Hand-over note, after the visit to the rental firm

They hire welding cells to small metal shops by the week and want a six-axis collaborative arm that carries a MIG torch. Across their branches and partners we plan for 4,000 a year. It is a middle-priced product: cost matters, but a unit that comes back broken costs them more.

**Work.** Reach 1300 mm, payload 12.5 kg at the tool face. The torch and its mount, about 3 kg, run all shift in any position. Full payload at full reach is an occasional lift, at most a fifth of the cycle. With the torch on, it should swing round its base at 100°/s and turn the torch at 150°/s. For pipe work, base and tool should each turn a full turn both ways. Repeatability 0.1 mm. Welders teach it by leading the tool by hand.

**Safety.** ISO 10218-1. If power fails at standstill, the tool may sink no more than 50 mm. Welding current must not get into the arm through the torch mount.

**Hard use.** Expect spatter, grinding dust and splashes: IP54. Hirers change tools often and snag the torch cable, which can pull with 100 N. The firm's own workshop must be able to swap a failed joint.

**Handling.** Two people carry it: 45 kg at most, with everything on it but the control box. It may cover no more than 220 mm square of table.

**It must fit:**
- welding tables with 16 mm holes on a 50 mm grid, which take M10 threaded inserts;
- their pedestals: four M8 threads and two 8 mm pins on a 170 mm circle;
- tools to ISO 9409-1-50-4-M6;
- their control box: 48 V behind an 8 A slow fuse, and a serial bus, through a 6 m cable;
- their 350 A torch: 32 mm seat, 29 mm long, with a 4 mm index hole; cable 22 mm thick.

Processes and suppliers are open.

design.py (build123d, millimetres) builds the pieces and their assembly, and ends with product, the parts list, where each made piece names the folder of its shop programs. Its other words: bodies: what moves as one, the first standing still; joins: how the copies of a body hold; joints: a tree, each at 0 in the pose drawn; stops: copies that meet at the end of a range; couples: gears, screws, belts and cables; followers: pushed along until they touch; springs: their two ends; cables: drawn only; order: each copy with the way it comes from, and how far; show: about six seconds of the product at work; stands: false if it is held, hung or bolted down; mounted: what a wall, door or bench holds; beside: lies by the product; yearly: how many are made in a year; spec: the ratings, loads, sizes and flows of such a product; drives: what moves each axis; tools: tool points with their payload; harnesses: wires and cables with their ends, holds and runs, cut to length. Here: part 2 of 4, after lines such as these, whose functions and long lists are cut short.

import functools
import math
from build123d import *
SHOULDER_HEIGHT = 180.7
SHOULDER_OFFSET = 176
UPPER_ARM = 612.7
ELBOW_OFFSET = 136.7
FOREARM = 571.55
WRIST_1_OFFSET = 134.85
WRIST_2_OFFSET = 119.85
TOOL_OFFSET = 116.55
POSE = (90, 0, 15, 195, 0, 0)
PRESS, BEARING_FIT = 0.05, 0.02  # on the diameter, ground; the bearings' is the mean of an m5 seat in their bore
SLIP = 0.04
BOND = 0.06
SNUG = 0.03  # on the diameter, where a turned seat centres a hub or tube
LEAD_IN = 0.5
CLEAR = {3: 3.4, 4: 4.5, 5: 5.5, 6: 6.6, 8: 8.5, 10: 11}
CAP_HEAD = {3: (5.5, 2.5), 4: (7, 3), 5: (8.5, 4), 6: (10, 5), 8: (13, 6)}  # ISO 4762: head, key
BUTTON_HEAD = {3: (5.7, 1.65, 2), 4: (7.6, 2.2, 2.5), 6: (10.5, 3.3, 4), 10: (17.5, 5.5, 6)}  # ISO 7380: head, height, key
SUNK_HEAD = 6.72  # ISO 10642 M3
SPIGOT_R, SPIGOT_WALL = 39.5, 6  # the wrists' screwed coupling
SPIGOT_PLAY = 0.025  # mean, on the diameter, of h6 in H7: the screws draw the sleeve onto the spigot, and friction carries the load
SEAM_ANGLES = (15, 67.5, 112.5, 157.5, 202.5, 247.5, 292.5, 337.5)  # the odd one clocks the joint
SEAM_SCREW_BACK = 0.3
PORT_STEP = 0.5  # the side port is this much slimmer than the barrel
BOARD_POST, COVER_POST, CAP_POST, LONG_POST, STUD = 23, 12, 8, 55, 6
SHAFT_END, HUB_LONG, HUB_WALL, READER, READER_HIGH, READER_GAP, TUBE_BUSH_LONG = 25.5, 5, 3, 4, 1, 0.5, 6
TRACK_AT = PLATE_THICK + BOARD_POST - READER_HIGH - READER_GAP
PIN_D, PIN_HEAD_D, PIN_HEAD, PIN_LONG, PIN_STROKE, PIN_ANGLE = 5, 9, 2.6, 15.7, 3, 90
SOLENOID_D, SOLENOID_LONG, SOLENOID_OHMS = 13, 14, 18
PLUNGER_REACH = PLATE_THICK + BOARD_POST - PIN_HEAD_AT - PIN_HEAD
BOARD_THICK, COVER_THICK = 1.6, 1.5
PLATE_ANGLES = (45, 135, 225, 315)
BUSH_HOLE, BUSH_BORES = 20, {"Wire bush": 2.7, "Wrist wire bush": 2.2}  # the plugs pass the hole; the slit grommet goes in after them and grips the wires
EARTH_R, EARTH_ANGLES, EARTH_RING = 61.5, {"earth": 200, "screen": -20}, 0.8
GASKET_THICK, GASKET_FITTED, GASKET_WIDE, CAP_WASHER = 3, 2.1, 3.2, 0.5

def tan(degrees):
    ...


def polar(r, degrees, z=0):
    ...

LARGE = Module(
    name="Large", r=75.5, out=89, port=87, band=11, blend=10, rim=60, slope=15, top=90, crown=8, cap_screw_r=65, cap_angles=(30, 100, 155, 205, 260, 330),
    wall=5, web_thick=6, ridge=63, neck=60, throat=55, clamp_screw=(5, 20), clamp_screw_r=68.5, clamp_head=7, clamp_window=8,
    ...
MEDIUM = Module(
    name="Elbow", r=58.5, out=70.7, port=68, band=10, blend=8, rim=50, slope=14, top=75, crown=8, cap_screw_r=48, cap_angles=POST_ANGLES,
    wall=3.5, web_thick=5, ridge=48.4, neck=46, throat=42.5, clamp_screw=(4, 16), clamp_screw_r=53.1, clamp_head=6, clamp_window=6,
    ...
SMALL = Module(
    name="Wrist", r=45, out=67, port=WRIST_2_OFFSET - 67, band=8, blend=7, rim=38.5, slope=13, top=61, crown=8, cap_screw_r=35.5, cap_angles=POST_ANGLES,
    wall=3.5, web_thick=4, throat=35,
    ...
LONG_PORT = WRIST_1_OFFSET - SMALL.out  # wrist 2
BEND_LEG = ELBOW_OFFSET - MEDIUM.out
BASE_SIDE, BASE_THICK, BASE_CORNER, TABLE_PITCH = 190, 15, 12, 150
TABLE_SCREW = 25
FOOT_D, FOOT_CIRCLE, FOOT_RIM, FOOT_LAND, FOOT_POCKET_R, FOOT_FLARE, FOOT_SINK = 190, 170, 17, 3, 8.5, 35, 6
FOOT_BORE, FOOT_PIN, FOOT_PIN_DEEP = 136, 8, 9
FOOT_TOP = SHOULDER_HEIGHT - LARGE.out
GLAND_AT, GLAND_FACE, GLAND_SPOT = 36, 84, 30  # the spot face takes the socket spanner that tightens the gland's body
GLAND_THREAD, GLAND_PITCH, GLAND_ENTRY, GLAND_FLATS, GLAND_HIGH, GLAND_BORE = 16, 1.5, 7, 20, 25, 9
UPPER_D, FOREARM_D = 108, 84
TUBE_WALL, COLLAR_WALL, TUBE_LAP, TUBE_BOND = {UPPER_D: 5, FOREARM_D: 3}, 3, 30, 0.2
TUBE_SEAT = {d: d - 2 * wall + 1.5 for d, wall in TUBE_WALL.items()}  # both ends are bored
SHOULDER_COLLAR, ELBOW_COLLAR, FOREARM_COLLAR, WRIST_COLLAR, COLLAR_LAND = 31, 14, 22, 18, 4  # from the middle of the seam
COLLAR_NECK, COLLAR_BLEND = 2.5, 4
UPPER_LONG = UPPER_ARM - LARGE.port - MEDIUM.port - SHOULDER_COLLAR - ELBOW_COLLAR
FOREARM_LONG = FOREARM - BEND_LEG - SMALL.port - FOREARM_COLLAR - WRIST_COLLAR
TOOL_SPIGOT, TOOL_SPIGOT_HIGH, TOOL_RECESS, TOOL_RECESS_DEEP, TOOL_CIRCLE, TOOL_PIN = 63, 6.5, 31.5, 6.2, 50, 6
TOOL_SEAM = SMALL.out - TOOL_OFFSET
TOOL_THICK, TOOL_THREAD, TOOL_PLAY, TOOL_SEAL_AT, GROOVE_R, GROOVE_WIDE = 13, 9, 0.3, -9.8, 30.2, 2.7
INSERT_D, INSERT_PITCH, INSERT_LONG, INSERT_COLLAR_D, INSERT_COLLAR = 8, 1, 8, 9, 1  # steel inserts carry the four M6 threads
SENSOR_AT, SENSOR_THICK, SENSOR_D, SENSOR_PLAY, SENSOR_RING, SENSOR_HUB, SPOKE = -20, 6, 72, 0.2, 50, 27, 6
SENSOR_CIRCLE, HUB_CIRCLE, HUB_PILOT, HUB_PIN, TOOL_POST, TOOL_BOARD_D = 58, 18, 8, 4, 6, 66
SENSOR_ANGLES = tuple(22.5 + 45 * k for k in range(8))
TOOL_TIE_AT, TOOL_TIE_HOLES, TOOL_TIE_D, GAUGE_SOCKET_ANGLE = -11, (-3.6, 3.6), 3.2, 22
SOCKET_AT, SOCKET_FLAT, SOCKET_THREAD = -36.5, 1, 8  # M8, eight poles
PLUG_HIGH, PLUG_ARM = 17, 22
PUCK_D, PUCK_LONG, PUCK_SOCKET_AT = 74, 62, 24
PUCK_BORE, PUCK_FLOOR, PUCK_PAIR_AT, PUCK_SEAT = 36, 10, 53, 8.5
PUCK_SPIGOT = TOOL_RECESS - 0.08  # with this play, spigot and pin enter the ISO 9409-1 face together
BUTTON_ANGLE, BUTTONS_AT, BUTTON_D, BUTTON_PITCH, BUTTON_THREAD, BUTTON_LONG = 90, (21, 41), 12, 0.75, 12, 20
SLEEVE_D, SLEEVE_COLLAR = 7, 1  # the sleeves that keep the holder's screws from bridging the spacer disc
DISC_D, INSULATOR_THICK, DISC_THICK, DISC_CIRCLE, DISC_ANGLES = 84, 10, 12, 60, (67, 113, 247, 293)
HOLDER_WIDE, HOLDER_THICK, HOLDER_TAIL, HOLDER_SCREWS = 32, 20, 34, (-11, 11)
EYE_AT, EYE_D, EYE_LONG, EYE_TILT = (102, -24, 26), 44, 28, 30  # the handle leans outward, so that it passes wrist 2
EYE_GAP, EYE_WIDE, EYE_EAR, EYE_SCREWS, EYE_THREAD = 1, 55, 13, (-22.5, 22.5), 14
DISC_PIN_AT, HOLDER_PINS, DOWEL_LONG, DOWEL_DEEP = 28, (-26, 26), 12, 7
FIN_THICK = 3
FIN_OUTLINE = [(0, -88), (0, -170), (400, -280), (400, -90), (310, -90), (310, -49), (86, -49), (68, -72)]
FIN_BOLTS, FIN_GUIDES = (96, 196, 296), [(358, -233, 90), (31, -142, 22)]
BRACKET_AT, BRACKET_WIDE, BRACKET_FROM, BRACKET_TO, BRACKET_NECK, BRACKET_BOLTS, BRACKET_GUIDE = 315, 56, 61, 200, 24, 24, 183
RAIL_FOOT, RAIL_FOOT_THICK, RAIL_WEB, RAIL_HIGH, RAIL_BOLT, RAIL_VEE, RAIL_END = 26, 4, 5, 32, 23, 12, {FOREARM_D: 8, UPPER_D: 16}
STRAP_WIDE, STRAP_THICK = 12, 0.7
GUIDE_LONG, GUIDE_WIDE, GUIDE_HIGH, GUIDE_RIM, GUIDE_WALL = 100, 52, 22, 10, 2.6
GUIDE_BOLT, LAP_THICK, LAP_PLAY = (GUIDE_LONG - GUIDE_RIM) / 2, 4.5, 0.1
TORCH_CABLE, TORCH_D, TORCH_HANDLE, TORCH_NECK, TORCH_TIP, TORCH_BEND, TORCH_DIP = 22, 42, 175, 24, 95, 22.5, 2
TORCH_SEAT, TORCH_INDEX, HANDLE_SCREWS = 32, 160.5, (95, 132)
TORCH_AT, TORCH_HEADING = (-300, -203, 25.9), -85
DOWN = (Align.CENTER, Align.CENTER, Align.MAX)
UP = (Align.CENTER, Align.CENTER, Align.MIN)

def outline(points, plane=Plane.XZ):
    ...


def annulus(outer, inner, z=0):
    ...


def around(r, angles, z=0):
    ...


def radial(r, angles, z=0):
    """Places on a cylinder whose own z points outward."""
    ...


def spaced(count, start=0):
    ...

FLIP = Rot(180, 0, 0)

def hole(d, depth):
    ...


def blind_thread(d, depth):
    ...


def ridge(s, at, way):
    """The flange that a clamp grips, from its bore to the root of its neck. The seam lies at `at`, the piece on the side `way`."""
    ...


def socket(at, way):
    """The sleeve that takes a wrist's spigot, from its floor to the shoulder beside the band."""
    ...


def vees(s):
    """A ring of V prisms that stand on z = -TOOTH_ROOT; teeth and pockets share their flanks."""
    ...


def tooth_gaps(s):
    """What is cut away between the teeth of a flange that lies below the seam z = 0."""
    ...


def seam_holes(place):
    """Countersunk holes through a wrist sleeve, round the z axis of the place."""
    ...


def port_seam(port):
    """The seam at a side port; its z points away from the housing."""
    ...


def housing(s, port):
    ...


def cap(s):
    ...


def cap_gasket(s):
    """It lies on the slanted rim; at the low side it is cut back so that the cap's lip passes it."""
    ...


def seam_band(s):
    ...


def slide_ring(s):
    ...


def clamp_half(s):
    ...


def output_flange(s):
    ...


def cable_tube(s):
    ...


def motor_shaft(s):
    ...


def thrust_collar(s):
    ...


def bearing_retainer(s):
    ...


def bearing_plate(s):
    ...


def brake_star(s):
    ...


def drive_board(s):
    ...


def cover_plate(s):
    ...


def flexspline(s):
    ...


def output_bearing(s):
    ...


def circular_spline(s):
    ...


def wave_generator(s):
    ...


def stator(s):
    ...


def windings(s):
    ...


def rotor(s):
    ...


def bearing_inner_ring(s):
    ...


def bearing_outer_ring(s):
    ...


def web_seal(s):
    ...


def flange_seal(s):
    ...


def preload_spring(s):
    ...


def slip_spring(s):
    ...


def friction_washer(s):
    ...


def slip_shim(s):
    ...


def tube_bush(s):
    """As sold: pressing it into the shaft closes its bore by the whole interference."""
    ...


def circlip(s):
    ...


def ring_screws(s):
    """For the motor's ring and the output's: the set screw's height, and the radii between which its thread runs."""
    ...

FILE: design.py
def motor_encoder_ring(s):
    (z, _, outer), bore, low, inner = ring_screws(s)[0], (s.nose + SNUG) / 2, SHAFT_END - HUB_LONG, s.motor_track - 2.5
    with BuildPart() as part:
        revolve(outline([(bore, low, 0.3), (outer, low), (outer, TRACK_AT), (inner, TRACK_AT), (inner, SHAFT_END), (bore, SHAFT_END)]), Axis.Z)
        with Locations(*radial(outer, [0], z)):
            hole(3, outer)
    return part.part


def output_encoder_ring(s):
    (z, bore, hub), low, outer = ring_screws(s)[1], SHAFT_END + 0.7, s.output_track + 2.5
    with BuildPart() as part:
        revolve(outline([(bore, low, 0.3), (outer, low), (outer, TRACK_AT), (hub, TRACK_AT), (hub, TRACK_AT + HUB_LONG, 0.3), (bore, TRACK_AT + HUB_LONG)]), Axis.Z)
        with Locations(*radial(hub, [0], z)):
            hole(3, hub)
    return part.part


def make_encoder_reader():
    with BuildPart() as part:
        Box(READER, READER, READER_HIGH, align=DOWN)
    return part.part


ARMATURE = 3  # its length


def make_brake_solenoid():
    with BuildPart() as part:
        revolve(outline([(0, 0), (SOLENOID_D / 2, 0), (SOLENOID_D / 2, -SOLENOID_LONG, 0.5), (1.05, -SOLENOID_LONG), (1.05, -2 - ARMATURE - PIN_STROKE), (2.55, -2 - ARMATURE - PIN_STROKE), (2.55, -2), (0, -2)]), Axis.Z)
    return part.part


def make_brake_plunger():
    """At rest; with current it pushes the pin's head down under the star."""
    top, end = -2, -PLUNGER_REACH
    with BuildPart() as part:
        revolve(outline([(0, top), (2.5, top), (2.5, top - ARMATURE), (1, top - ARMATURE), (1, end), (0, end)]), Axis.Z)
    return part.part


def wire_bush(name):
    r, bore = BUSH_HOLE / 2, BUSH_BORES[name] / 2
    with BuildPart() as part:
        revolve(outline([(bore, -1.5, 0.8), (r + 1.5, -1.5, 1), (r + 1.5, 0), (r, 0), (r, COVER_THICK), (r + 1.5, COVER_THICK), (r + 1.5, COVER_THICK + 1.5, 1), (bore, COVER_THICK + 1.5, 0.8)]), Axis.Z)
    return part.part


def make_wire_bush():
    return wire_bush("Wire bush")


def make_wrist_wire_bush():
    return wire_bush("Wrist wire bush")


# ---- Mounting plate and foot
def make_mounting_plate():
    with BuildPart() as part:
        with BuildSketch():
            RectangleRounded(BASE_SIDE, BASE_SIDE, BASE_CORNER)
        extrude(amount=BASE_THICK)
        with Locations((0, 0, BASE_THICK)):
            with GridLocations(TABLE_PITCH, TABLE_PITCH, 2, 2):  # the table's 50 mm grid
                hole(CLEAR[10], BASE_THICK)
            with PolarLocations(FOOT_CIRCLE / 2, 4, 45):
                hole(8, BASE_THICK)
            with PolarLocations(FOOT_CIRCLE / 2, 2):
                hole(FOOT_PIN, BASE_THICK)
    return part.part


FOOT_SHOULDER = FOOT_TOP - LARGE.band / 2
FOOT_LEDGE = FOOT_SHOULDER - 14
FOOT_PROFILE = [*ridge(LARGE, FOOT_TOP, -1), (LARGE.r, FOOT_SHOULDER), (LARGE.r, FOOT_SHOULDER - FOOT_LAND), (FOOT_D / 2, FOOT_RIM - 2), (FOOT_D / 2, 0, 1),
                (FOOT_BORE / 2, 0, 1), (FOOT_BORE / 2, FOOT_LEDGE), (LARGE.throat, FOOT_LEDGE, 1)]
EARTH_HOLES = {use: around(EARTH_R, [angle], FOOT_LEDGE)[0] * FLIP for use, angle in EARTH_ANGLES.items()}


def foot_pocket():
    """A bolt pocket on the x axis: its apex is rounded about the bolt."""
    apex, reach = FOOT_CIRCLE / 2 - FOOT_POCKET_R / math.sin(math.radians(FOOT_FLARE)), 40
    with BuildSketch() as sketch:
        Polygon((apex, 0), (apex + reach, -reach * tan(FOOT_FLARE)), (apex + reach, reach * tan(FOOT_FLARE)), align=None)
        fillet(sketch.vertices().sort_by(Axis.X)[0], FOOT_POCKET_R)
    return sketch.sketch


def make_foot():
    pocket, seats = foot_pocket(), Pos(0, 0, FOOT_TOP) * FLIP * vees(LARGE)
    with BuildPart() as part:
        revolve(outline(FOOT_PROFILE), Axis.Z)
        add(seats, mode=Mode.SUBTRACT)
        for place in around(0, spaced(4, 45), FOOT_RIM):
            extrude(place * pocket, FOOT_TOP, dir=(0, 0, 1), mode=Mode.SUBTRACT)
        with Locations(*around(FOOT_CIRCLE / 2, spaced(4, 45), FOOT_RIM)):
            hole(CLEAR[8], FOOT_RIM)
            hole(14, FOOT_SINK)
        with Locations(*[p * FLIP for p in around(FOOT_CIRCLE / 2, (0, 180))]):  # locating hole and slot
            hole(FOOT_PIN + SLIP, FOOT_PIN_DEEP)
        with BuildSketch():
            with Locations((-FOOT_CIRCLE / 2, 0)):
                SlotCenterToCenter(2, FOOT_PIN + SLIP)
        extrude(amount=FOOT_PIN_DEEP, mode=Mode.SUBTRACT)
        with Locations(*EARTH_HOLES.values()):  # their seats and the gland's are masked from the anodising
            blind_thread(4, 8)
        with Locations(*radial(GLAND_FACE, [90], GLAND_AT)):
            hole(GLAND_THREAD, GLAND_FACE - FOOT_BORE / 2 + 2)
            Cylinder(GLAND_SPOT / 2, 15, align=UP, mode=Mode.SUBTRACT)
    return part.part


# ---- Tubes, collars and elbow bend
def tube_profile(d, long):
    bore, seat, deep = d / 2 - TUBE_WALL[d], TUBE_SEAT[d] / 2, TUBE_LAP + 1
    return [(seat, 0, LEAD_IN), (d / 2, 0), (d / 2, long), (seat, long, LEAD_IN), (seat, long - deep), (bore, long - deep - 2), (bore, deep + 2), (seat, deep)]


def make_upper_tube():
    with BuildPart() as part:
        revolve(outline(tube_profile(UPPER_D, UPPER_LONG)), Axis.Z)
    return part.part


def make_forearm_tube():
    with BuildPart() as part:
        revolve(outline(tube_profile(FOREARM_D, FOREARM_LONG)), Axis.Z)
    return part.part


def collar_flare(s, tube, long):
    """The two blended corners of the cone from housing to tube."""
    return [(s.r - PORT_STEP, s.band / 2 + COLLAR_LAND), (tube / 2, long - COLLAR_NECK)]


def collar_profile(s, tube, long):
    """The seam lies at z = 0, the tube begins at z = long."""
    plug, end, half = (TUBE_SEAT[tube] - TUBE_BOND) / 2, long + TUBE_LAP, s.band / 2
    bore = tube / 2 - TUBE_WALL[tube] - COLLAR_WALL
    if s.clamped:
        head, throat = ridge(s, 0, 1), s.throat
    else:
        throat = SPIGOT_R - SPIGOT_WALL
        head = [(throat, -half), (SPIGOT_R - SPIGOT_PLAY / 2, -half, LEAD_IN), (SPIGOT_R - SPIGOT_PLAY / 2, half)]
    return [*head, (s.r - PORT_STEP, half), *collar_flare(s, tube, long), (tube / 2, long), (plug, long), (plug, end, 1), (bore, end), (bore, long + 1), (throat, half + 3)]


COLLARS = {"shoulder": (LARGE, UPPER_D, SHOULDER_COLLAR), "elbow": (MEDIUM, UPPER_D, ELBOW_COLLAR), "forearm": (MEDIUM, FOREARM_D, FOREARM_COLLAR), "wrist": (SMALL, FOREARM_D, WRIST_COLLAR)}


def collar(s, tube, long):
    gaps = FLIP * tooth_gaps(s) if s.clamped else None
    with BuildPart() as part:
        revolve(outline(collar_profile(s, tube, long)), Axis.Z)
        fillet([e for e in part.edges().filter_by(GeomType.CIRCLE) if any(math.dist((e.radius, e.arc_center.Z), corner) < 0.01 for corner in collar_flare(s, tube, long))], COLLAR_BLEND)
        if s.clamped:
            add(gaps, mode=Mode.SUBTRACT)
        else:
            with Locations(*radial(SPIGOT_R, SEAM_ANGLES, -SEAM_SCREW_BACK)):
                hole(3, SPIGOT_WALL + 1)
    return part.part


def make_shoulder_collar():
    return collar(*COLLARS["shoulder"])


def make_elbow_collar():
    return collar(*COLLARS["elbow"])


def make_forearm_collar():
    return collar(*COLLARS["forearm"])


def make_wrist_collar():
    return collar(*COLLARS["wrist"])


MITRE = Plane((0, 0, 0), z_dir=(1, 0, 1))


def knee(r, end):
    """Two legs along +x and -z that meet in a ball; `end` is the outline (radius, length) that closes a leg."""
    with BuildPart() as part:
        with BuildSketch(Plane.ZX):
            with BuildLine():
                RadiusArc((0, -r), (r, 0), -r)
                Polyline((r, 0), *end, (0, end[-1][1]), (0, -r))
            make_face()
        revolve(axis=Axis.X)
        split(bisect_by=MITRE)
        mirror(about=MITRE)
    return part.part


def bend_room():
    s = MEDIUM
    end = BEND_LEG - s.band / 2 - s.wall - 1
    return knee(s.r - s.wall - 0.5, [(s.r - s.wall - 0.5, end), (s.throat, end), (s.throat, BEND_LEG + 25)])


def make_elbow_bend():
    s = MEDIUM
    skin, room = knee(s.r, [(s.r, BEND_LEG - s.band / 2), *ridge(s, BEND_LEG, -1)[:0:-1]]), bend_room()
    pockets = [port_seam(BEND_LEG) * FLIP * vees(s), Pos(0, 0, -BEND_LEG) * vees(s)]
    with BuildPart() as part:
        add(skin)
        add(room, mode=Mode.SUBTRACT)
        add(pockets, mode=Mode.SUBTRACT)
    return part.part


# ---- Tool flange with its force sensor
SENSOR_HOUSING_PROFILE = [*socket(TOOL_SEAM, 1), (SMALL.r, TOOL_SEAM + SMALL.band / 2 + 1), (SMALL.r, -TOOL_SPIGOT_HIGH - 3, 1.5), (SMALL.r - 5, -TOOL_SPIGOT_HIGH - 3), (SMALL.r - 5, -TOOL_SPIGOT_HIGH, 1),
                          (TOOL_SPIGOT / 2 + TOOL_PLAY, -TOOL_SPIGOT_HIGH, LEAD_IN), (TOOL_SPIGOT / 2 + TOOL_PLAY, -TOOL_THICK - 1), (SENSOR_RING / 2, -TOOL_THICK - 1), (SENSOR_RING / 2, SENSOR_AT),
                          (SENSOR_D / 2, SENSOR_AT), (SENSOR_D / 2, TOOL_SEAM + SMALL.band / 2, LEAD_IN)]
TOOL_SEAM_PLACE = Pos(0, 0, TOOL_SEAM + SEAM_SCREW_BACK) * FLIP


def make_sensor_housing():
    with BuildPart() as part:
        revolve(outline(SENSOR_HOUSING_PROFILE), Axis.Z)
        seam_holes(TOOL_SEAM_PLACE)
        with Locations(*around(SENSOR_CIRCLE / 2, SENSOR_ANGLES, -TOOL_THICK - 1)):
            hole(4, -TOOL_THICK - 1 - SENSOR_AT)
        with Locations(*radial(SMALL.r - SOCKET_FLAT, [0], SOCKET_AT)):
            Box(14, 30, 5, align=UP, mode=Mode.SUBTRACT)
            hole(SOCKET_THREAD, 10)
    return part.part


TOOL_PLATE_PROFILE = [(0, SENSOR_AT - 3), ((HUB_PILOT - SENSOR_PLAY) / 2, SENSOR_AT - 3, LEAD_IN), ((HUB_PILOT - SENSOR_PLAY) / 2, SENSOR_AT), (SENSOR_HUB / 2, SENSOR_AT), (SENSOR_HUB / 2, -TOOL_THICK), (TOOL_SPIGOT / 2, -TOOL_THICK, LEAD_IN),
                      *[(r, TOOL_SEAL_AT + side * GROOVE_WIDE / 2) for r, side in ((TOOL_SPIGOT / 2, -1), (GROOVE_R, -1), (GROOVE_R, 1), (TOOL_SPIGOT / 2, 1))],
                      (TOOL_SPIGOT / 2, 0, LEAD_IN), (TOOL_RECESS / 2, 0, LEAD_IN), (TOOL_RECESS / 2, -TOOL_RECESS_DEEP), (0, -TOOL_RECESS_DEEP)]


def make_tool_plate():
    with BuildPart() as part:
        revolve(outline(TOOL_PLATE_PROFILE), Axis.Z)
        with PolarLocations(TOOL_CIRCLE / 2, 4, 45):  # blind, so that nothing gets past the O-ring
            hole(INSERT_COLLAR_D, INSERT_COLLAR)
            hole(INSERT_D, TOOL_THREAD)
            hole(INSERT_D - INSERT_PITCH, TOOL_THREAD + 1.8)
        with Locations(*[p * FLIP for p in around(HUB_CIRCLE / 2, (0, 180), SENSOR_AT)]):
            hole(HUB_PIN, 7)
        with Locations((TOOL_CIRCLE / 2, 0)):  # 6 H7, open for the tool's own pin
            hole(TOOL_PIN, 8)
        with Locations(*[p * FLIP for p in around(HUB_CIRCLE / 2, spaced(4, 45), SENSOR_AT)]):
            blind_thread(5, 8)
    return part.part


def make_tool_insert():
    collar, top = INSERT_COLLAR_D / 2 - 0.05, -0.1
    with BuildPart() as part:
        revolve(outline([(3, -INSERT_LONG), (INSERT_D / 2, -INSERT_LONG), (INSERT_D / 2, -INSERT_COLLAR), (collar, -INSERT_COLLAR), (collar, top), (3, top, 0.3)]), Axis.Z)
    return part.part


SENSING_ELEMENT_PROFILE = [(HUB_PILOT / 2, 0, LEAD_IN), ((SENSOR_D - SENSOR_PLAY) / 2, 0, 0.6), ((SENSOR_D - SENSOR_PLAY) / 2, SENSOR_THICK, 0.3), (HUB_PILOT / 2, SENSOR_THICK)]


def sensor_windows():
    with BuildSketch() as sketch:
        Circle(SENSOR_RING / 2)
        Circle(SENSOR_HUB / 2, mode=Mode.SUBTRACT)
        Rectangle(SENSOR_D, SPOKE, mode=Mode.SUBTRACT)
        Rectangle(SPOKE, SENSOR_D, mode=Mode.SUBTRACT)
        fillet(sketch.vertices(), 2.5)
    return sketch.sketch


def make_sensing_element():
    with BuildPart() as part:
        revolve(outline(SENSING_ELEMENT_PROFILE), Axis.Z)
        extrude(sensor_windows(), SENSOR_THICK, dir=(0, 0, 1), mode=Mode.SUBTRACT)
        for circle, angles, d in ((SENSOR_CIRCLE, SENSOR_ANGLES, CLEAR[4]), (SENSOR_CIRCLE, PLATE_ANGLES, 3), (HUB_CIRCLE, PLATE_ANGLES, CLEAR[5]), (HUB_CIRCLE, (0, 180), HUB_PIN + BEARING_FIT)):
            with Locations(*around(circle / 2, angles, SENSOR_THICK)):
                hole(d, SENSOR_THICK)
    return part.part


def make_strain_gauge():
    with BuildPart() as part:
        extrude(outline([(-4, 0), (4, 0), (4, 1), (2, 1), (2, 0.2), (-4, 0.2)]), 2.5, both=True)
    return part.part


def make_tool_board():
    with BuildPart() as part:
        Cylinder(TOOL_BOARD_D / 2, BOARD_THICK, align=UP)
        with Locations(*around(SENSOR_CIRCLE / 2, PLATE_ANGLES, BOARD_THICK)):
            hole(3.2, BOARD_THICK)
        with Locations(*[(TOOL_TIE_AT, y, BOARD_THICK) for y in TOOL_TIE_HOLES]):  # for the tie that holds the bus wires
            hole(TOOL_TIE_D, BOARD_THICK)
    return part.part


def make_tool_seal():
    with BuildPart() as part:
        Torus(31, 1)
    return part.part


def make_tool_socket():
    with BuildPart() as part:
        revolve(outline([(0, -7), (SOCKET_THREAD / 2, -7), (SOCKET_THREAD / 2, 10), (0, 10)]), Axis.Z)
        with BuildSketch():
            RegularPolygon(5, 6, major_radius=False)
        extrude(amount=2.5)
    return part.part


def make_tool_plug():
    with BuildPart() as part:
        revolve(outline([(SOCKET_THREAD / 2, 3), (5.2, 3, 0.4), (5.2, 11), (4.8, 11), (4.8, PLUG_HIGH + 5, 1.5), (0, PLUG_HIGH + 5), (0, 10), (SOCKET_THREAD / 2, 10)]), Axis.Z)
        with Locations(Pos(0, 0, PLUG_HIGH) * Rot(-90, 0, 0)):
            Cone(4.4, 3.8, PLUG_ARM, align=UP)
    return part.part


# ---- Hand-guiding puck and torch holder
PUCK_PROFILE = [(0, -4), (PUCK_SPIGOT / 2, -4, LEAD_IN), (PUCK_SPIGOT / 2, 0), (PUCK_D / 2, 0, 2), (PUCK_D / 2, PUCK_LONG, 1), (PUCK_BORE / 2, PUCK_LONG, LEAD_IN), (PUCK_BORE / 2, PUCK_FLOOR), (0, PUCK_FLOOR)]


def make_puck():
    with BuildPart() as part:
        revolve(outline(PUCK_PROFILE), Axis.Z)
        with Locations(*around(TOOL_CIRCLE / 2, spaced(4, 45), PUCK_LONG)):
            hole(CLEAR[6], PUCK_LONG)
            hole(11, PUCK_LONG - PUCK_SEAT)
        with Locations(Pos(TOOL_CIRCLE / 2, 0, 0) * FLIP, Pos(DISC_PIN_AT, 0, PUCK_LONG)):
            hole(TOOL_PIN, DOWEL_DEEP)
        with Locations(*around(DISC_CIRCLE / 2, DISC_ANGLES, PUCK_LONG)):
            blind_thread(5, 11)
        for angle, z, d in [(180, PUCK_SOCKET_AT, SOCKET_THREAD), *[(BUTTON_ANGLE, z, BUTTON_D) for z in BUTTONS_AT]]:
            with Locations(*radial(PUCK_D / 2 - SOCKET_FLAT, [angle], z)):
                Cylinder(8, 3, align=UP, mode=Mode.SUBTRACT)
                hole(d, PUCK_D / 2 - 10)
    return part.part


def make_puck_button():
    with BuildPart() as part:
        revolve(outline([(0, -BUTTON_LONG), (5.2, -BUTTON_LONG), (5.2, -BUTTON_THREAD), (BUTTON_D / 2, -BUTTON_THREAD), (BUTTON_D / 2, 0), (7, 0), (7, 1.5, 0.8), (4.5, 1.5), (4.5, 3.5, 0.6), (0, 3.5)]), Axis.Z)
    return part.part


DISC_PILOT = (PUCK_BORE - BOND) / 2
DOWEL_ROOM = DOWEL_LONG - DOWEL_DEEP + 0.5
INSULATOR_PROFILE = [(0, -3), (DISC_PILOT, -3, LEAD_IN), (DISC_PILOT, 0), (DISC_D / 2, 0, 1), (DISC_D / 2, INSULATOR_THICK, 1), (PUCK_BORE / 2, INSULATOR_THICK, LEAD_IN), (PUCK_BORE / 2, INSULATOR_THICK - 4), (0, INSULATOR_THICK - 4)]
HOLDER_DISC_PROFILE = [(0, -3), (DISC_PILOT, -3, LEAD_IN), (DISC_PILOT, 0), (DISC_D / 2, 0, 1), (DISC_D / 2, DISC_THICK, 1), (0, DISC_THICK)]
DISC_SINK = 6


def make_spacer_disc():
    with BuildPart() as part:
        revolve(outline(INSULATOR_PROFILE), Axis.Z)
        with Locations(*around(DISC_CIRCLE / 2, DISC_ANGLES, INSULATOR_THICK)):
            hole(CLEAR[5], INSULATOR_THICK)
        with Locations(Pos(DISC_PIN_AT, 0, 0) * FLIP, Pos(0, DISC_PIN_AT, INSULATOR_THICK)):  # blind and a quarter turn apart, so the two pins don't bridge it
            hole(TOOL_PIN + BEARING_FIT, DOWEL_ROOM)
    return part.part


def make_holder_disc():
    with BuildPart() as part:
        revolve(outline(HOLDER_DISC_PROFILE), Axis.Z)
        with Locations(*around(DISC_CIRCLE / 2, DISC_ANGLES, DISC_THICK)):
            hole(SLEEVE_D, DISC_THICK)
            hole(11, DISC_SINK)
        with Locations(*[Pos(x, 0, -3) * FLIP for x in HOLDER_SCREWS]):
            hole(CLEAR[6], DISC_THICK + 3)
            hole(11, DISC_SINK + 3)
        with Locations(Pos(0, DISC_PIN_AT, 0) * FLIP, *[Pos(x, 0, DISC_THICK) for x in HOLDER_PINS]):
            hole(TOOL_PIN, DOWEL_DEEP)
    return part.part


def make_insulating_sleeve():
    bore, r, end = 2.65, SLEEVE_D / 2 - 0.1, DISC_SINK - DISC_THICK + 0.2
    with BuildPart() as part:
        revolve(outline([(bore, end), (r, end), (r, 0), (5.25, 0), (5.25, SLEEVE_COLLAR), (bore, SLEEVE_COLLAR)]), Axis.Z)
    return part.part


def make_head_cap():
    """It closes the well round the head of a holder screw, so that no spatter bridges the gap."""
    head, well, rim = CAP_HEAD[5][0] / 2 + 0.1, 5.5, 7
    with BuildPart() as part:
        revolve(outline([(0, 0.3), (head, 0.3), (head, -4), (well, -4, 0.3), (well, 0), (rim, 0), (rim, 2, 0.5), (0, 2)]), Axis.Z)
    return part.part


EYE_PLACE = Pos(EYE_AT) * Rot(0, -EYE_TILT, 0)  # the torch points along its z; the clamp lies at -y
SIDEWAYS = Rot(90, 0, 0)
INDEX_PLACE = EYE_PLACE * Pos(0, TORCH_SEAT / 2, 0) * SIDEWAYS


def holder_outline():
    """The bar and its tilted head, seen from the side."""
    back, front = ([(p.X, p.Z) for u in (-EYE_WIDE / 2, EYE_WIDE / 2) for p in [(EYE_PLACE * Pos(u, 0, w)).position]] for w in (-EYE_LONG / 2, EYE_LONG / 2))
    heel, throat = ((x - (z - level) / tan(EYE_TILT), level) for (x, z), level in ((back[0], 0), (front[0], HOLDER_THICK)))
    with BuildSketch() as sketch:
        Polygon((-HOLDER_TAIL, 0), heel, back[1], front[1], throat, (-HOLDER_TAIL, HOLDER_THICK), align=None)
        fillet([v for v in sketch.vertices() if 0 < v.X < EYE_AT[0]], 12)
        fillet([v for v in sketch.vertices() if not 0 < v.X < EYE_AT[0]], 2)
    return sketch.sketch


def make_torch_holder():
    side, split_at = Plane.XZ.offset(-HOLDER_WIDE / 2) * holder_outline(), EYE_AT[1] + EYE_GAP / 2
    with BuildPart() as part:
        extrude(side, HOLDER_WIDE / 2 - split_at, dir=(0, -1, 0))
        with Locations(EYE_PLACE * Pos(-EYE_WIDE / 2, -HOLDER_WIDE / 2 - EYE_AT[1], 0)):
            Box(200, 20, 300, align=(Align.MAX, Align.MAX, Align.CENTER), mode=Mode.SUBTRACT)
        with Locations(EYE_PLACE):
            Cylinder(TORCH_SEAT / 2, EYE_LONG + 2, mode=Mode.SUBTRACT)
        with Locations(*[EYE_PLACE * Pos(x, EYE_GAP / 2, 0) * SIDEWAYS for x in EYE_SCREWS]):
            blind_thread(5, EYE_THREAD)
        with Locations(INDEX_PLACE * Pos(0, 0, 1)):
            hole(HUB_PIN, DOWEL_DEEP + 1)
        with Locations(*[Pos(x, 0, 0) * FLIP for x in HOLDER_SCREWS]):
            blind_thread(6, 12)
        with Locations(*[Pos(x, 0, 0) * FLIP for x in HOLDER_PINS]):
            hole(TOOL_PIN + BEARING_FIT, DOWEL_ROOM)
    return part.part


def clamp_section():
    with BuildSketch() as sketch:
        Circle(EYE_D / 2)
        RectangleRounded(EYE_WIDE, 2 * EYE_EAR, 0.8)
        Circle(TORCH_SEAT / 2, mode=Mode.SUBTRACT)
        split(bisect_by=Plane.XZ.offset(EYE_GAP / 2))
    return sketch.sketch


def make_torch_clamp():
    with BuildPart() as part:
        extrude(clamp_section(), EYE_LONG / 2, both=True)
        with Locations(*[Pos(x, -EYE_EAR, 0) * SIDEWAYS for x in EYE_SCREWS]):
            hole(CLEAR[5], EYE_EAR)
    return part.part


def make_torch_handle():
    r, seat = TORCH_D / 2, TORCH_SEAT / 2
    with BuildPart() as part:
        revolve(outline([(0, 0), (TORCH_CABLE / 2 + 2, 0), (r - 4, 20), (r - 4, 30), (r, 34), (r, 120), (r - 1.5, 122), (r, 124), (r, 140), (seat, 146), (seat, TORCH_HANDLE), (0, TORCH_HANDLE)], Plane.ZX), Axis.X)
        with Locations(Pos(TORCH_INDEX, 0, -seat) * FLIP):  # the holder's index pin sets the neck's angle and reach here
            hole(HUB_PIN + BEARING_FIT, DOWEL_ROOM)
        with Locations(*[Rot(a, 0, 0) * Pos(x, 0, r) for x in HANDLE_SCREWS for a in (-45, 45)]):  # the shell's sunk screws
            hole(7, 3.5)
            with Locations((0, 0, -3.5)):
                Cylinder(2.6, 2, align=UP)
    return part.part


def make_torch_neck():
    knuckle = Pos(TORCH_HANDLE + 110, 0, 0)
    tip = knuckle * Pos(0, 80, 0) * Rot(0, 0, TORCH_BEND) * Pos(0, -80, 0)
    with BuildPart() as part:
        revolve(outline([(0, TORCH_HANDLE), (19, TORCH_HANDLE, 1), (19, TORCH_HANDLE + 10, 1), (TORCH_NECK / 2, TORCH_HANDLE + 10), (TORCH_NECK / 2, TORCH_HANDLE + 60), (10, TORCH_HANDLE + 64), (10, knuckle.position.X), (0, knuckle.position.X)], Plane.ZX), Axis.X)
        revolve(part.faces().sort_by(Axis.X)[-1], Axis((knuckle.position.X, 80, 0), (0, 0, 1)), TORCH_BEND)
        revolve(outline([(0, 0), (0, 10), (30, 10), (30, 12.5), (75, 12.5), (TORCH_TIP, 9), (TORCH_TIP, 7.5), (70, 7.5), (70, 3), (TORCH_TIP, 2.5), (TORCH_TIP, 0)], Plane(tip)), Axis(tip.position, Plane(tip).x_dir))
    return part.part


# ---- Cable guides
def make_cable_fin():
    with BuildPart() as part:
        with BuildSketch() as sheet:
            Polygon(*FIN_OUTLINE, align=None)
            fillet(sheet.vertices(), 5)
            with Locations(*[(x, -FOREARM_D / 2 - RAIL_BOLT) for x in FIN_BOLTS], *[g[:2] for g in FIN_GUIDES]):
                Circle(CLEAR[6] / 2, mode=Mode.SUBTRACT)
        extrude(amount=FIN_THICK, dir=(0, 0, 1))
    return part.part


def make_cable_bracket():
    half, waist = BRACKET_WIDE / 2, BRACKET_GUIDE - 40
    with BuildPart() as part:
        with BuildSketch() as sheet:
            side = [(half, -BRACKET_FROM), (half, -waist), (BRACKET_NECK / 2, -waist - 15), (BRACKET_NECK / 2, -BRACKET_TO)]
            Polygon(*[(-x, y) for x, y in side], *side[::-1], align=None)
            fillet(sheet.vertices(), 5)
            with Locations(*[(x, -UPPER_D / 2 - RAIL_BOLT) for x in (-BRACKET_BOLTS / 2, BRACKET_BOLTS / 2)], (0, -BRACKET_GUIDE)):
                Circle(CLEAR[6] / 2, mode=Mode.SUBTRACT)
        extrude(amount=FIN_THICK, dir=(0, 0, 1))
    return part.part


def rail_section(tube):
    """A tee whose V foot sits on the tube; (y, z) about the tube's axis."""
    r, half = tube / 2, RAIL_FOOT / 2
    apex = r / math.cos(math.radians(RAIL_VEE))
    side = [(-apex + half * tan(RAIL_VEE), half), (-r - RAIL_FOOT_THICK, half), (-r - RAIL_FOOT_THICK, RAIL_WEB / 2), (-r - RAIL_HIGH, RAIL_WEB / 2)]
    return [(-apex, 0), *side, *[(y, -z) for y, z in side[::-1]]]

RAILS = {"fin": (FOREARM_D, FIN_BOLTS, FIN_BOLTS[::2]), "bracket": (UPPER_D, (-BRACKET_BOLTS / 2, BRACKET_BOLTS / 2), (0,))}
STRAP_SLOT, STRAP_SHIFT = 3, 3


def rail_slots(bolts, straps):
    """Straps at a rail's ends lie a little inside its outer bolts."""
    middle = sum(bolts) / len(bolts)
    return [x + STRAP_SHIFT * ((x < middle) - (x > middle)) for x in straps]


def rail(tube, bolts, straps):
    with BuildPart() as part:
        extrude(outline(rail_section(tube), Plane.YZ.offset(bolts[0] - RAIL_END[tube])), bolts[-1] - bolts[0] + 2 * RAIL_END[tube], dir=(1, 0, 0))
        with BuildSketch():
            with Locations(*[(x, -tube / 2 - RAIL_BOLT) for x in bolts]):
                Circle(CLEAR[6] / 2)
            with Locations(*[(x, -tube / 2 - RAIL_FOOT_THICK - STRAP_SLOT / 2) for x in rail_slots(bolts, straps)]):
                SlotCenterToCenter(STRAP_WIDE, STRAP_SLOT)
        extrude(amount=RAIL_WEB, both=True, mode=Mode.SUBTRACT)
    return part.part


def make_fin_rail():
    return rail(*RAILS["fin"])


def make_bracket_rail():
    return rail(*RAILS["bracket"])


def strap_loop(r, foot):
    """Round a tube and over the two corners of a rail's foot."""
    angle = math.degrees(math.atan2(foot[1], foot[0]) - math.acos(r / math.hypot(*foot)))
    upper, lower = polar(r, angle)[:2], polar(r, -angle)[:2]
    with BuildSketch(Plane.YZ) as sketch:
        with BuildLine():
            ThreePointArc(lower, (r, 0), upper)
            Polyline(upper, foot, (foot[0], -foot[1]), lower)
        make_face()
    return sketch.sketch


def strap(tube):
    r = tube / 2
    with BuildPart() as part:
        extrude(strap_loop(r + STRAP_THICK, (-r - RAIL_FOOT_THICK - STRAP_THICK, RAIL_FOOT / 2 + 0.2)), STRAP_WIDE / 2, both=True)
        with Locations(Rot(50, 0, 0) * Pos(0, 0, r + 4.5) * Rot(-90, 0, 0)):  # the worm and its head
            Cylinder(4.4, 16)
            Cylinder(3.5, 14, align=UP)
        extrude(strap_loop(r, (-r - RAIL_FOOT_THICK, RAIL_FOOT / 2)), STRAP_WIDE, both=True, mode=Mode.SUBTRACT)
    return part.part


def make_forearm_strap():
    return strap(FOREARM_D)


def make_upper_strap():
    return strap(UPPER_D)


def oval(inset, low, high, taper):
    with BuildPart() as part:
        with BuildSketch(Plane.XY.offset(low)):
            SlotOverall(GUIDE_LONG - 2 * inset, GUIDE_WIDE - 2 * inset)
        extrude(amount=high - low, taper=taper)
    return part.part


def guide_moulding():
    """Half of an oval eye of U section, open below. Two like halves lap at their ends; with one bolt out, the outer half swings open on the other."""
    outer, eye = oval(0, 0, GUIDE_HIGH, 0.5), oval(GUIDE_RIM, 0, GUIDE_HIGH, -0.5)
    groove, land = oval(GUIDE_WALL, 0, GUIDE_HIGH - GUIDE_WALL, 0.75), oval(GUIDE_RIM - GUIDE_WALL, 0, GUIDE_HIGH, -0.75)
    end, lean = GUIDE_RIM / 2 + LAP_PLAY, GUIDE_HIGH * tan(1)
    with BuildPart() as hollow:
        add(groove)
        add(land, mode=Mode.SUBTRACT)
        split(bisect_by=Plane((0, -end - GUIDE_WALL, 0), z_dir=(0, -GUIDE_HIGH, -lean)))
        for x in (-8, 8):
            extrude(outline([(x - 0.7, 0), (x + 0.7, 0), (x + 1, GUIDE_HIGH), (x - 1, GUIDE_HIGH)]), GUIDE_WIDE, both=True, mode=Mode.SUBTRACT)
    with BuildPart() as kept:
        extrude(outline([(-GUIDE_WIDE, 0), (-end - 0.1, 0), (-end, LAP_THICK), (-end - lean, GUIDE_HIGH), (-GUIDE_WIDE, GUIDE_HIGH)], Plane.YZ), GUIDE_LONG, both=True)
        for x, z in ((GUIDE_BOLT, 0), (-GUIDE_BOLT, LAP_THICK)):
            with BuildSketch(Plane.XY.offset(z)):
                with Locations((x, 0)):
                    Circle(GUIDE_RIM / 2 - 0.2)
                    Rectangle(2 * GUIDE_RIM, end + 1, align=(Align.CENTER, Align.MAX))
            extrude(amount=LAP_THICK, taper=1)
    with BuildPart() as part:
        add(outer)
        add(eye, mode=Mode.SUBTRACT)
        fillet(part.edges().group_by(Axis.Z)[-1], 2.5)
        add(kept.part, mode=Mode.INTERSECT)
        add(hollow.part, mode=Mode.SUBTRACT)
        with Locations((GUIDE_BOLT, 0, GUIDE_HIGH), (-GUIDE_BOLT, 0, GUIDE_HIGH)):
            hole(4.2, GUIDE_HIGH)
    return part.part


GUIDE_BACK = Pos(0, -GUIDE_WIDE / 2, 0) * Rot(-90.5, 0, 0) * Pos(0, -GUIDE_HIGH / 2, 0)  # on the drafted face that lies on the sheet
GUIDE_SEAT = GUIDE_WALL + 0.05  # with its draft


def make_cable_guide():
    moulding = guide_moulding()
    with BuildPart() as part:
        add(moulding)
        with Locations(GUIDE_BACK * Pos(0, 0, GUIDE_WIDE + 1)):
            hole(CLEAR[6], GUIDE_WIDE + 2)
            hole(11, GUIDE_WIDE - GUIDE_SEAT)
    return part.part


# ---- Standard parts
def key_socket(size, top, depth):
    with BuildSketch(Plane.XY.offset(top)) as sketch:
        RegularPolygon(size / 2, 6, major_radius=False)
    extrude(sketch.sketch, -depth, mode=Mode.SUBTRACT)


def cap_screw(d, long):
    head, key = CAP_HEAD[d]
    with BuildPart() as part:
        revolve(outline([(0, -long), (d / 2, -long, 0.12 * d), (d / 2, 0), (head / 2, 0), (head / 2, d, 0.1 * d), (0, d)]), Axis.Z)
        key_socket(key, d, 0.55 * d)
    return part.part


def button_screw(d, long):
    head, high, key = BUTTON_HEAD[d]
    with BuildPart() as part:
        with BuildSketch(Plane.XZ):
            with BuildLine():
                Polyline((0.6 * key, high), (0, high), (0, -long), (d / 2, -long), (d / 2, 0), (head / 2, 0), (head / 2, 0.15 * high))
                RadiusArc((head / 2, 0.15 * high), (0.6 * key, high), -0.6 * head)
            make_face()
        revolve(axis=Axis.Z)
        key_socket(key, high, 0.6 * high)
    return part.part


def sunk_screw(d, long):
    with BuildPart() as part:
        revolve(outline([(0, -long), (d / 2, -long, 0.3), (d / 2, (d - SUNK_HEAD) / 2), (SUNK_HEAD / 2, 0), (0, 0)]), Axis.Z)
        key_socket(2, 0, 1.3)
    return part.part


def standoff(long):
    with BuildPart() as part:
        with BuildSketch():
            RegularPolygon(2.75, 6, major_radius=False, rotation=30)
        extrude(amount=long)
        Cylinder(1.5, STUD, align=DOWN)
        with Locations((0, 0, long)):
            hole(3, min(long - 1, 7))
    return part.part


def dowel(d, long):
    with BuildPart() as part:
        revolve(outline([(0, 0), (d / 2, 0, 0.4), (d / 2, long, 0.4), (0, long)]), Axis.Z)
    return part.part


def set_screw(d, long):
    with BuildPart() as part:
        revolve(outline([(0, -long), (d / 2, -long, 0.12 * d), (d / 2, 0), (0, 0)]), Axis.Z)
        key_socket(d / 2, 0, 0.4 * d)
    return part.part


def lock_nut(d, flats, hexagon, high):
    r = flats / 2
    with BuildPart() as part:
        with BuildSketch():
            RegularPolygon(r, 6, major_radius=False)
        extrude(amount=high)
        revolve(outline([(0, 0), (r, 0), (1.2 * r, 0.16 * r), (1.2 * r, hexagon - 0.16 * r), (r, hexagon), (0.94 * r, hexagon), (0.8 * r, high), (0, high)]), Axis.Z, mode=Mode.INTERSECT)
        Hole(d / 2)
    return part.part


def make_lock_nut():
    return lock_nut(6, 10, 5.2, 7)


def make_guide_nut():
    return lock_nut(4, 7, 3.2, 5)


def make_washer():
    with BuildPart() as part:
        extrude(annulus(18, 6.4), 1.6)
    return part.part


def make_cap_washer():
    with BuildPart() as part:
        extrude(annulus(7, 3.2), CAP_WASHER)
    return part.part


def make_cable_gland():
    """Its contact spring bonds the cable's braid all round to the foot."""
    r, nut = GLAND_THREAD / 2, GLAND_FLATS / 2 - 0.3
    with BuildPart() as part:  # body, spring, seal and dome nut are drawn as one
        revolve(outline([(0, -GLAND_ENTRY), (r, -GLAND_ENTRY, 0.7), (r, 6), (nut, 6), (nut, GLAND_HIGH, 3), (0, GLAND_HIGH)]), Axis.Z)
        for z, high in ((0, 4), (6, 11)):
            with BuildSketch(Plane.XY.offset(z)):
                RegularPolygon(GLAND_FLATS / 2, 6, major_radius=False)
            extrude(amount=high)
        Hole(GLAND_BORE / 2)
    return part.part


# ---- The pieces of each size
def make_large_housing():
    return housing(LARGE, LARGE.port)


def make_large_cap():
    return cap(LARGE)


def make_large_cap_gasket():
    return cap_gasket(LARGE)


def make_large_seam_band():
    return seam_band(LARGE)


def make_large_slide_ring():
    return slide_ring(LARGE)


def make_large_clamp_half():
    return clamp_half(LARGE)


def make_large_output_flange():
    return output_flange(LARGE)


def make_large_cable_tube():
    return cable_tube(LARGE)


def make_large_motor_shaft():
    return motor_shaft(LARGE)


def make_large_bearing_plate():
    return bearing_plate(LARGE)


def make_large_thrust_collar():
    return thrust_collar(LARGE)


def make_large_bearing_retainer():
    return bearing_retainer(LARGE)


def make_large_slip_shim():
    return slip_shim(LARGE)


def make_large_tube_bush():
    return tube_bush(LARGE)


def make_large_brake_star():
    return brake_star(LARGE)


def make_large_drive_board():
    return drive_board(LARGE)


def make_large_cover_plate():
    return cover_plate(LARGE)


def make_large_flexspline():
    return flexspline(LARGE)


def make_large_output_bearing():
    return output_bearing(LARGE)


def make_large_circular_spline():
    return circular_spline(LARGE)


def make_large_wave_generator():
    return wave_generator(LARGE)


def make_large_stator():
    return stator(LARGE)


def make_large_windings():
    return windings(LARGE)


def make_large_rotor():
    return rotor(LARGE)


def make_large_bearing_outer_ring():
    return bearing_outer_ring(LARGE)


def make_large_bearing_inner_ring():
    return bearing_inner_ring(LARGE)


def make_large_web_seal():
    return web_seal(LARGE)


def make_large_flange_seal():
    return flange_seal(LARGE)


def make_large_preload_spring():
    return preload_spring(LARGE)


def make_large_slip_spring():
    return slip_spring(LARGE)


def make_large_friction_washer():
    return friction_washer(LARGE)


def make_large_circlip():
    return circlip(LARGE)


def make_large_motor_encoder_ring():
    return motor_encoder_ring(LARGE)


def make_large_output_encoder_ring():
    return output_encoder_ring(LARGE)


def make_elbow_housing():
    return housing(MEDIUM, MEDIUM.port)


def make_elbow_cap():
    return cap(MEDIUM)


def make_elbow_cap_gasket():
    return cap_gasket(MEDIUM)


def make_elbow_seam_band():
    return seam_band(MEDIUM)


def make_elbow_slide_ring():
    return slide_ring(MEDIUM)


def make_elbow_clamp_half():
    return clamp_half(MEDIUM)


def make_elbow_output_flange():
    return output_flange(MEDIUM)


def make_elbow_cable_tube():
    return cable_tube(MEDIUM)


def make_elbow_motor_shaft():
    return motor_shaft(MEDIUM)


def make_elbow_bearing_plate():
    return bearing_plate(MEDIUM)


def make_elbow_thrust_collar():
    return thrust_collar(MEDIUM)


def make_elbow_bearing_retainer():
    return bearing_retainer(MEDIUM)


def make_elbow_slip_shim():
    return slip_shim(MEDIUM)


def make_elbow_tube_bush():
    return tube_bush(MEDIUM)


def make_elbow_brake_star():
    return brake_star(MEDIUM)


def make_elbow_drive_board():
    return drive_board(MEDIUM)


def make_elbow_cover_plate():
    return cover_plate(MEDIUM)


def make_elbow_flexspline():
    return flexspline(MEDIUM)


def make_elbow_output_bearing():
    return output_bearing(MEDIUM)


def make_elbow_circular_spline():
    return circular_spline(MEDIUM)


def make_elbow_wave_generator():
    return wave_generator(MEDIUM)


def make_elbow_stator():
    return stator(MEDIUM)


def make_elbow_windings():
    return windings(MEDIUM)


def make_elbow_rotor():
    return rotor(MEDIUM)


def make_elbow_bearing_outer_ring():
    return bearing_outer_ring(MEDIUM)


def make_elbow_bearing_inner_ring():
    return bearing_inner_ring(MEDIUM)


def make_elbow_web_seal():
    return web_seal(MEDIUM)


def make_elbow_flange_seal():
    return flange_seal(MEDIUM)


def make_elbow_preload_spring():
    return preload_spring(MEDIUM)


def make_elbow_slip_spring():
    return slip_spring(MEDIUM)


def make_elbow_friction_washer():
    return friction_washer(MEDIUM)


def make_elbow_circlip():
    return circlip(MEDIUM)


def make_elbow_motor_encoder_ring():
    return motor_encoder_ring(MEDIUM)


def make_elbow_output_encoder_ring():
    return output_encoder_ring(MEDIUM)


def make_wrist_housing():
    return housing(SMALL, SMALL.port)


def make_wrist_cap():
    return cap(SMALL)


def make_wrist_cap_gasket():
    return cap_gasket(SMALL)


def make_wrist_seam_band():
    return seam_band(SMALL)


def make_wrist_slide_ring():
    return slide_ring(SMALL)


def make_wrist_output_flange():
    return output_flange(SMALL)


def make_wrist_cable_tube():
    return cable_tube(SMALL)


def make_wrist_motor_shaft():
    return motor_shaft(SMALL)


def make_wrist_bearing_plate():
    return bearing_plate(SMALL)


def make_wrist_thrust_collar():
    return thrust_collar(SMALL)


def make_wrist_bearing_retainer():
    return bearing_retainer(SMALL)


def make_wrist_slip_shim():
    return slip_shim(SMALL)


def make_wrist_tube_bush():
    return tube_bush(SMALL)


def make_wrist_brake_star():
    return brake_star(SMALL)


def make_wrist_drive_board():
    return drive_board(SMALL)


def make_wrist_cover_plate():
    return cover_plate(SMALL)


def make_wrist_flexspline():
    return flexspline(SMALL)


def make_wrist_output_bearing():
    return output_bearing(SMALL)


def make_wrist_circular_spline():
    return circular_spline(SMALL)


def make_wrist_wave_generator():
    return wave_generator(SMALL)


def make_wrist_stator():
    return stator(SMALL)


def make_wrist_windings():
    return windings(SMALL)


def make_wrist_rotor():
    return rotor(SMALL)


def make_wrist_bearing_outer_ring():
    return bearing_outer_ring(SMALL)


def make_wrist_bearing_inner_ring():
    return bearing_inner_ring(SMALL)


def make_wrist_web_seal():
    return web_seal(SMALL)


def make_wrist_flange_seal():
    return flange_seal(SMALL)


def make_wrist_preload_spring():
    return preload_spring(SMALL)


def make_wrist_slip_spring():
    return slip_spring(SMALL)


def make_wrist_friction_washer():
    return friction_washer(SMALL)


def make_wrist_circlip():
    return circlip(SMALL)


def make_wrist_motor_encoder_ring():
    return motor_encoder_ring(SMALL)


def make_wrist_output_encoder_ring():
    return output_encoder_ring(SMALL)


def make_long_wrist_housing():
    return housing(SMALL, LONG_PORT)


def make_board_post():
    return standoff(BOARD_POST)


def make_cover_post():
    return standoff(COVER_POST)


def make_cap_post():
    return standoff(CAP_POST)


def make_long_post():
    return standoff(LONG_POST)


def make_tool_post():
    return standoff(TOOL_POST)


def make_hub_pin():
    return dowel(HUB_PIN, DOWEL_LONG)


def make_foot_pin():
    return dowel(FOOT_PIN, 20)


def make_tool_pin():
    return dowel(TOOL_PIN, DOWEL_LONG)


def make_seam_screw():
    return sunk_screw(3, 10)


def make_table_screw():
    return button_screw(10, TABLE_SCREW)


def make_cap_screw_m3x12():
    return cap_screw(3, 12)


def make_cap_screw_m5x35():
    return cap_screw(5, 35)


def make_cap_screw_m5x16():
    return cap_screw(5, 16)


def make_cap_screw_m4x30():
    return cap_screw(4, 30)


def make_cap_screw_m4x12():
    return cap_screw(4, 12)


def make_cap_screw_m3x25():
    return cap_screw(3, 25)


def make_cap_screw_m3x10():
    return cap_screw(3, 10)


def make_cap_screw_m4x8():
    return cap_screw(4, 8)


def make_cap_screw_m8x25():
    return cap_screw(8, 25)


def make_cap_screw_m5x20():
    return cap_screw(5, 20)


def make_cap_screw_m4x16():
    return cap_screw(4, 16)


def make_cap_screw_m5x12():
    return cap_screw(5, 12)


def make_cap_screw_m6x16():
    return cap_screw(6, 16)


def make_cap_screw_m5x25():
    return cap_screw(5, 25)


def make_button_screw_m3x6():
    return button_screw(3, 6)


def make_button_screw_m3x8():
    return button_screw(3, 8)


def make_set_screw_m3x3():
    return set_screw(3, 3)


def make_set_screw_m3x8():
    return set_screw(3, 8)


def make_button_screw_m4x16():
    return button_screw(4, 16)


def make_button_screw_m6x20():
    return button_screw(6, 20)


def make_button_screw_m6x16():
    return button_screw(6, 16)


# ---- Where the joints stand
def spin(degrees):
    return Rot(0, 0, degrees)


TABLE = Pos(0, 0, TABLE_SCREW - BASE_THICK)  # the top of the welding table; the four table screws go into threaded inserts in its holes
BASE = TABLE * Pos(0, 0, BASE_THICK)
J1 = BASE * Pos(0, 0, SHOULDER_HEIGHT) * spin(POSE[0])
J2 = J1 * port_seam(SHOULDER_OFFSET) * spin(180 + POSE[1])
J3 = J2 * Pos(UPPER_ARM, 0, 0) * spin(180)
BEND = J3 * Pos(0, 0, -ELBOW_OFFSET) * spin(POSE[2]) * FLIP
J4 = BEND * Pos(FOREARM, 0, 0) * spin(180)
J5 = J4 * Pos(0, 0, -WRIST_1_OFFSET) * spin(POSE[3]) * Rot(0, -90, 0)
J6 = J5 * Pos(0, 0, -WRIST_2_OFFSET) * spin(POSE[4]) * Rot(0, -90, 0)
TOOL = J6 * Pos(0, 0, -TOOL_OFFSET) * spin(POSE[5]) * FLIP
TORCH = TABLE * Pos(TORCH_AT) * spin(TORCH_HEADING) * Rot(0, TORCH_DIP, 0)

# name, size, place, housing, the link that carries the housing, the link at the output, how far the output stands turned
AXES = [("base", LARGE, J1, "Large housing", "shoulder link", "frame", -POSE[0]),
        ("shoulder", LARGE, J2, "Large housing", "upper arm", "shoulder link", -180 - POSE[1]),
        ("elbow", MEDIUM, J3, "Elbow housing", "upper arm", "forearm", POSE[2]),
        ("wrist 1", SMALL, J4, "Wrist housing", "forearm", "wrist 1 link", POSE[3]),
        ("wrist 2", SMALL, J5, "Long wrist housing", "wrist 1 link", "wrist 2 link", POSE[4]),
        ("wrist 3", SMALL, J6, "Wrist housing", "wrist 2 link", "tool link", POSE[5])]
UNFOLD = {"base": {}, "shoulder": {"base": -90, "elbow": 165}, "elbow": {"wrist 1": -15},
          "wrist 1": {"elbow": 90, "wrist 2": 180}, "wrist 2": {"elbow": 90, "wrist 3": 180}, "wrist 3": {"elbow": 90, "wrist 2": 180}}
LINKS = ["frame", "shoulder link", "upper arm", "forearm", "wrist 1 link", "wrist 2 link", "tool link"]

PLACES, BODIES = {}, {link: [] for link in LINKS}
JOINS, JOINTS, COUPLES, FOLLOWERS, DRIVES, SPRINGS, STOPS, ORDER, HARNESSES = ([] for _ in range(9))


def at(place, x=0, y=0, z=0):
    return [round(v, 3) for v in (place * Pos(x, y, z)).position]


def way(place, x=0, y=0, z=0):
    return [round(v, 6) for v in (place * Pos(x, y, z)).position - place.position]


def copy_of(piece, place, body):
    """Enters one copy of a piece and gives its name."""
    PLACES.setdefault(piece, []).append(place)
    BODIES.setdefault(body, []).append(name := f"{piece}-{len(PLACES[piece])}")
    return name


def put(names, direction, travel):
    return {"put": [names] if isinstance(names, str) else list(names), "from": direction, "travel": travel}


def screw_in(piece, places, body, travel=40):
    """Steps that drive screws or posts along their own axes; those that are parallel go in together."""
    # Each screw and post takes medium thread locker, but for the caps' screws, the earth screws and those with a lock nut; it stands as no join
    steps = {}
    for place in places:
        steps.setdefault(tuple(way(place, z=1)), []).append(copy_of(piece, place, body))
    return [put(names, list(direction), travel) for direction, names in steps.items()]
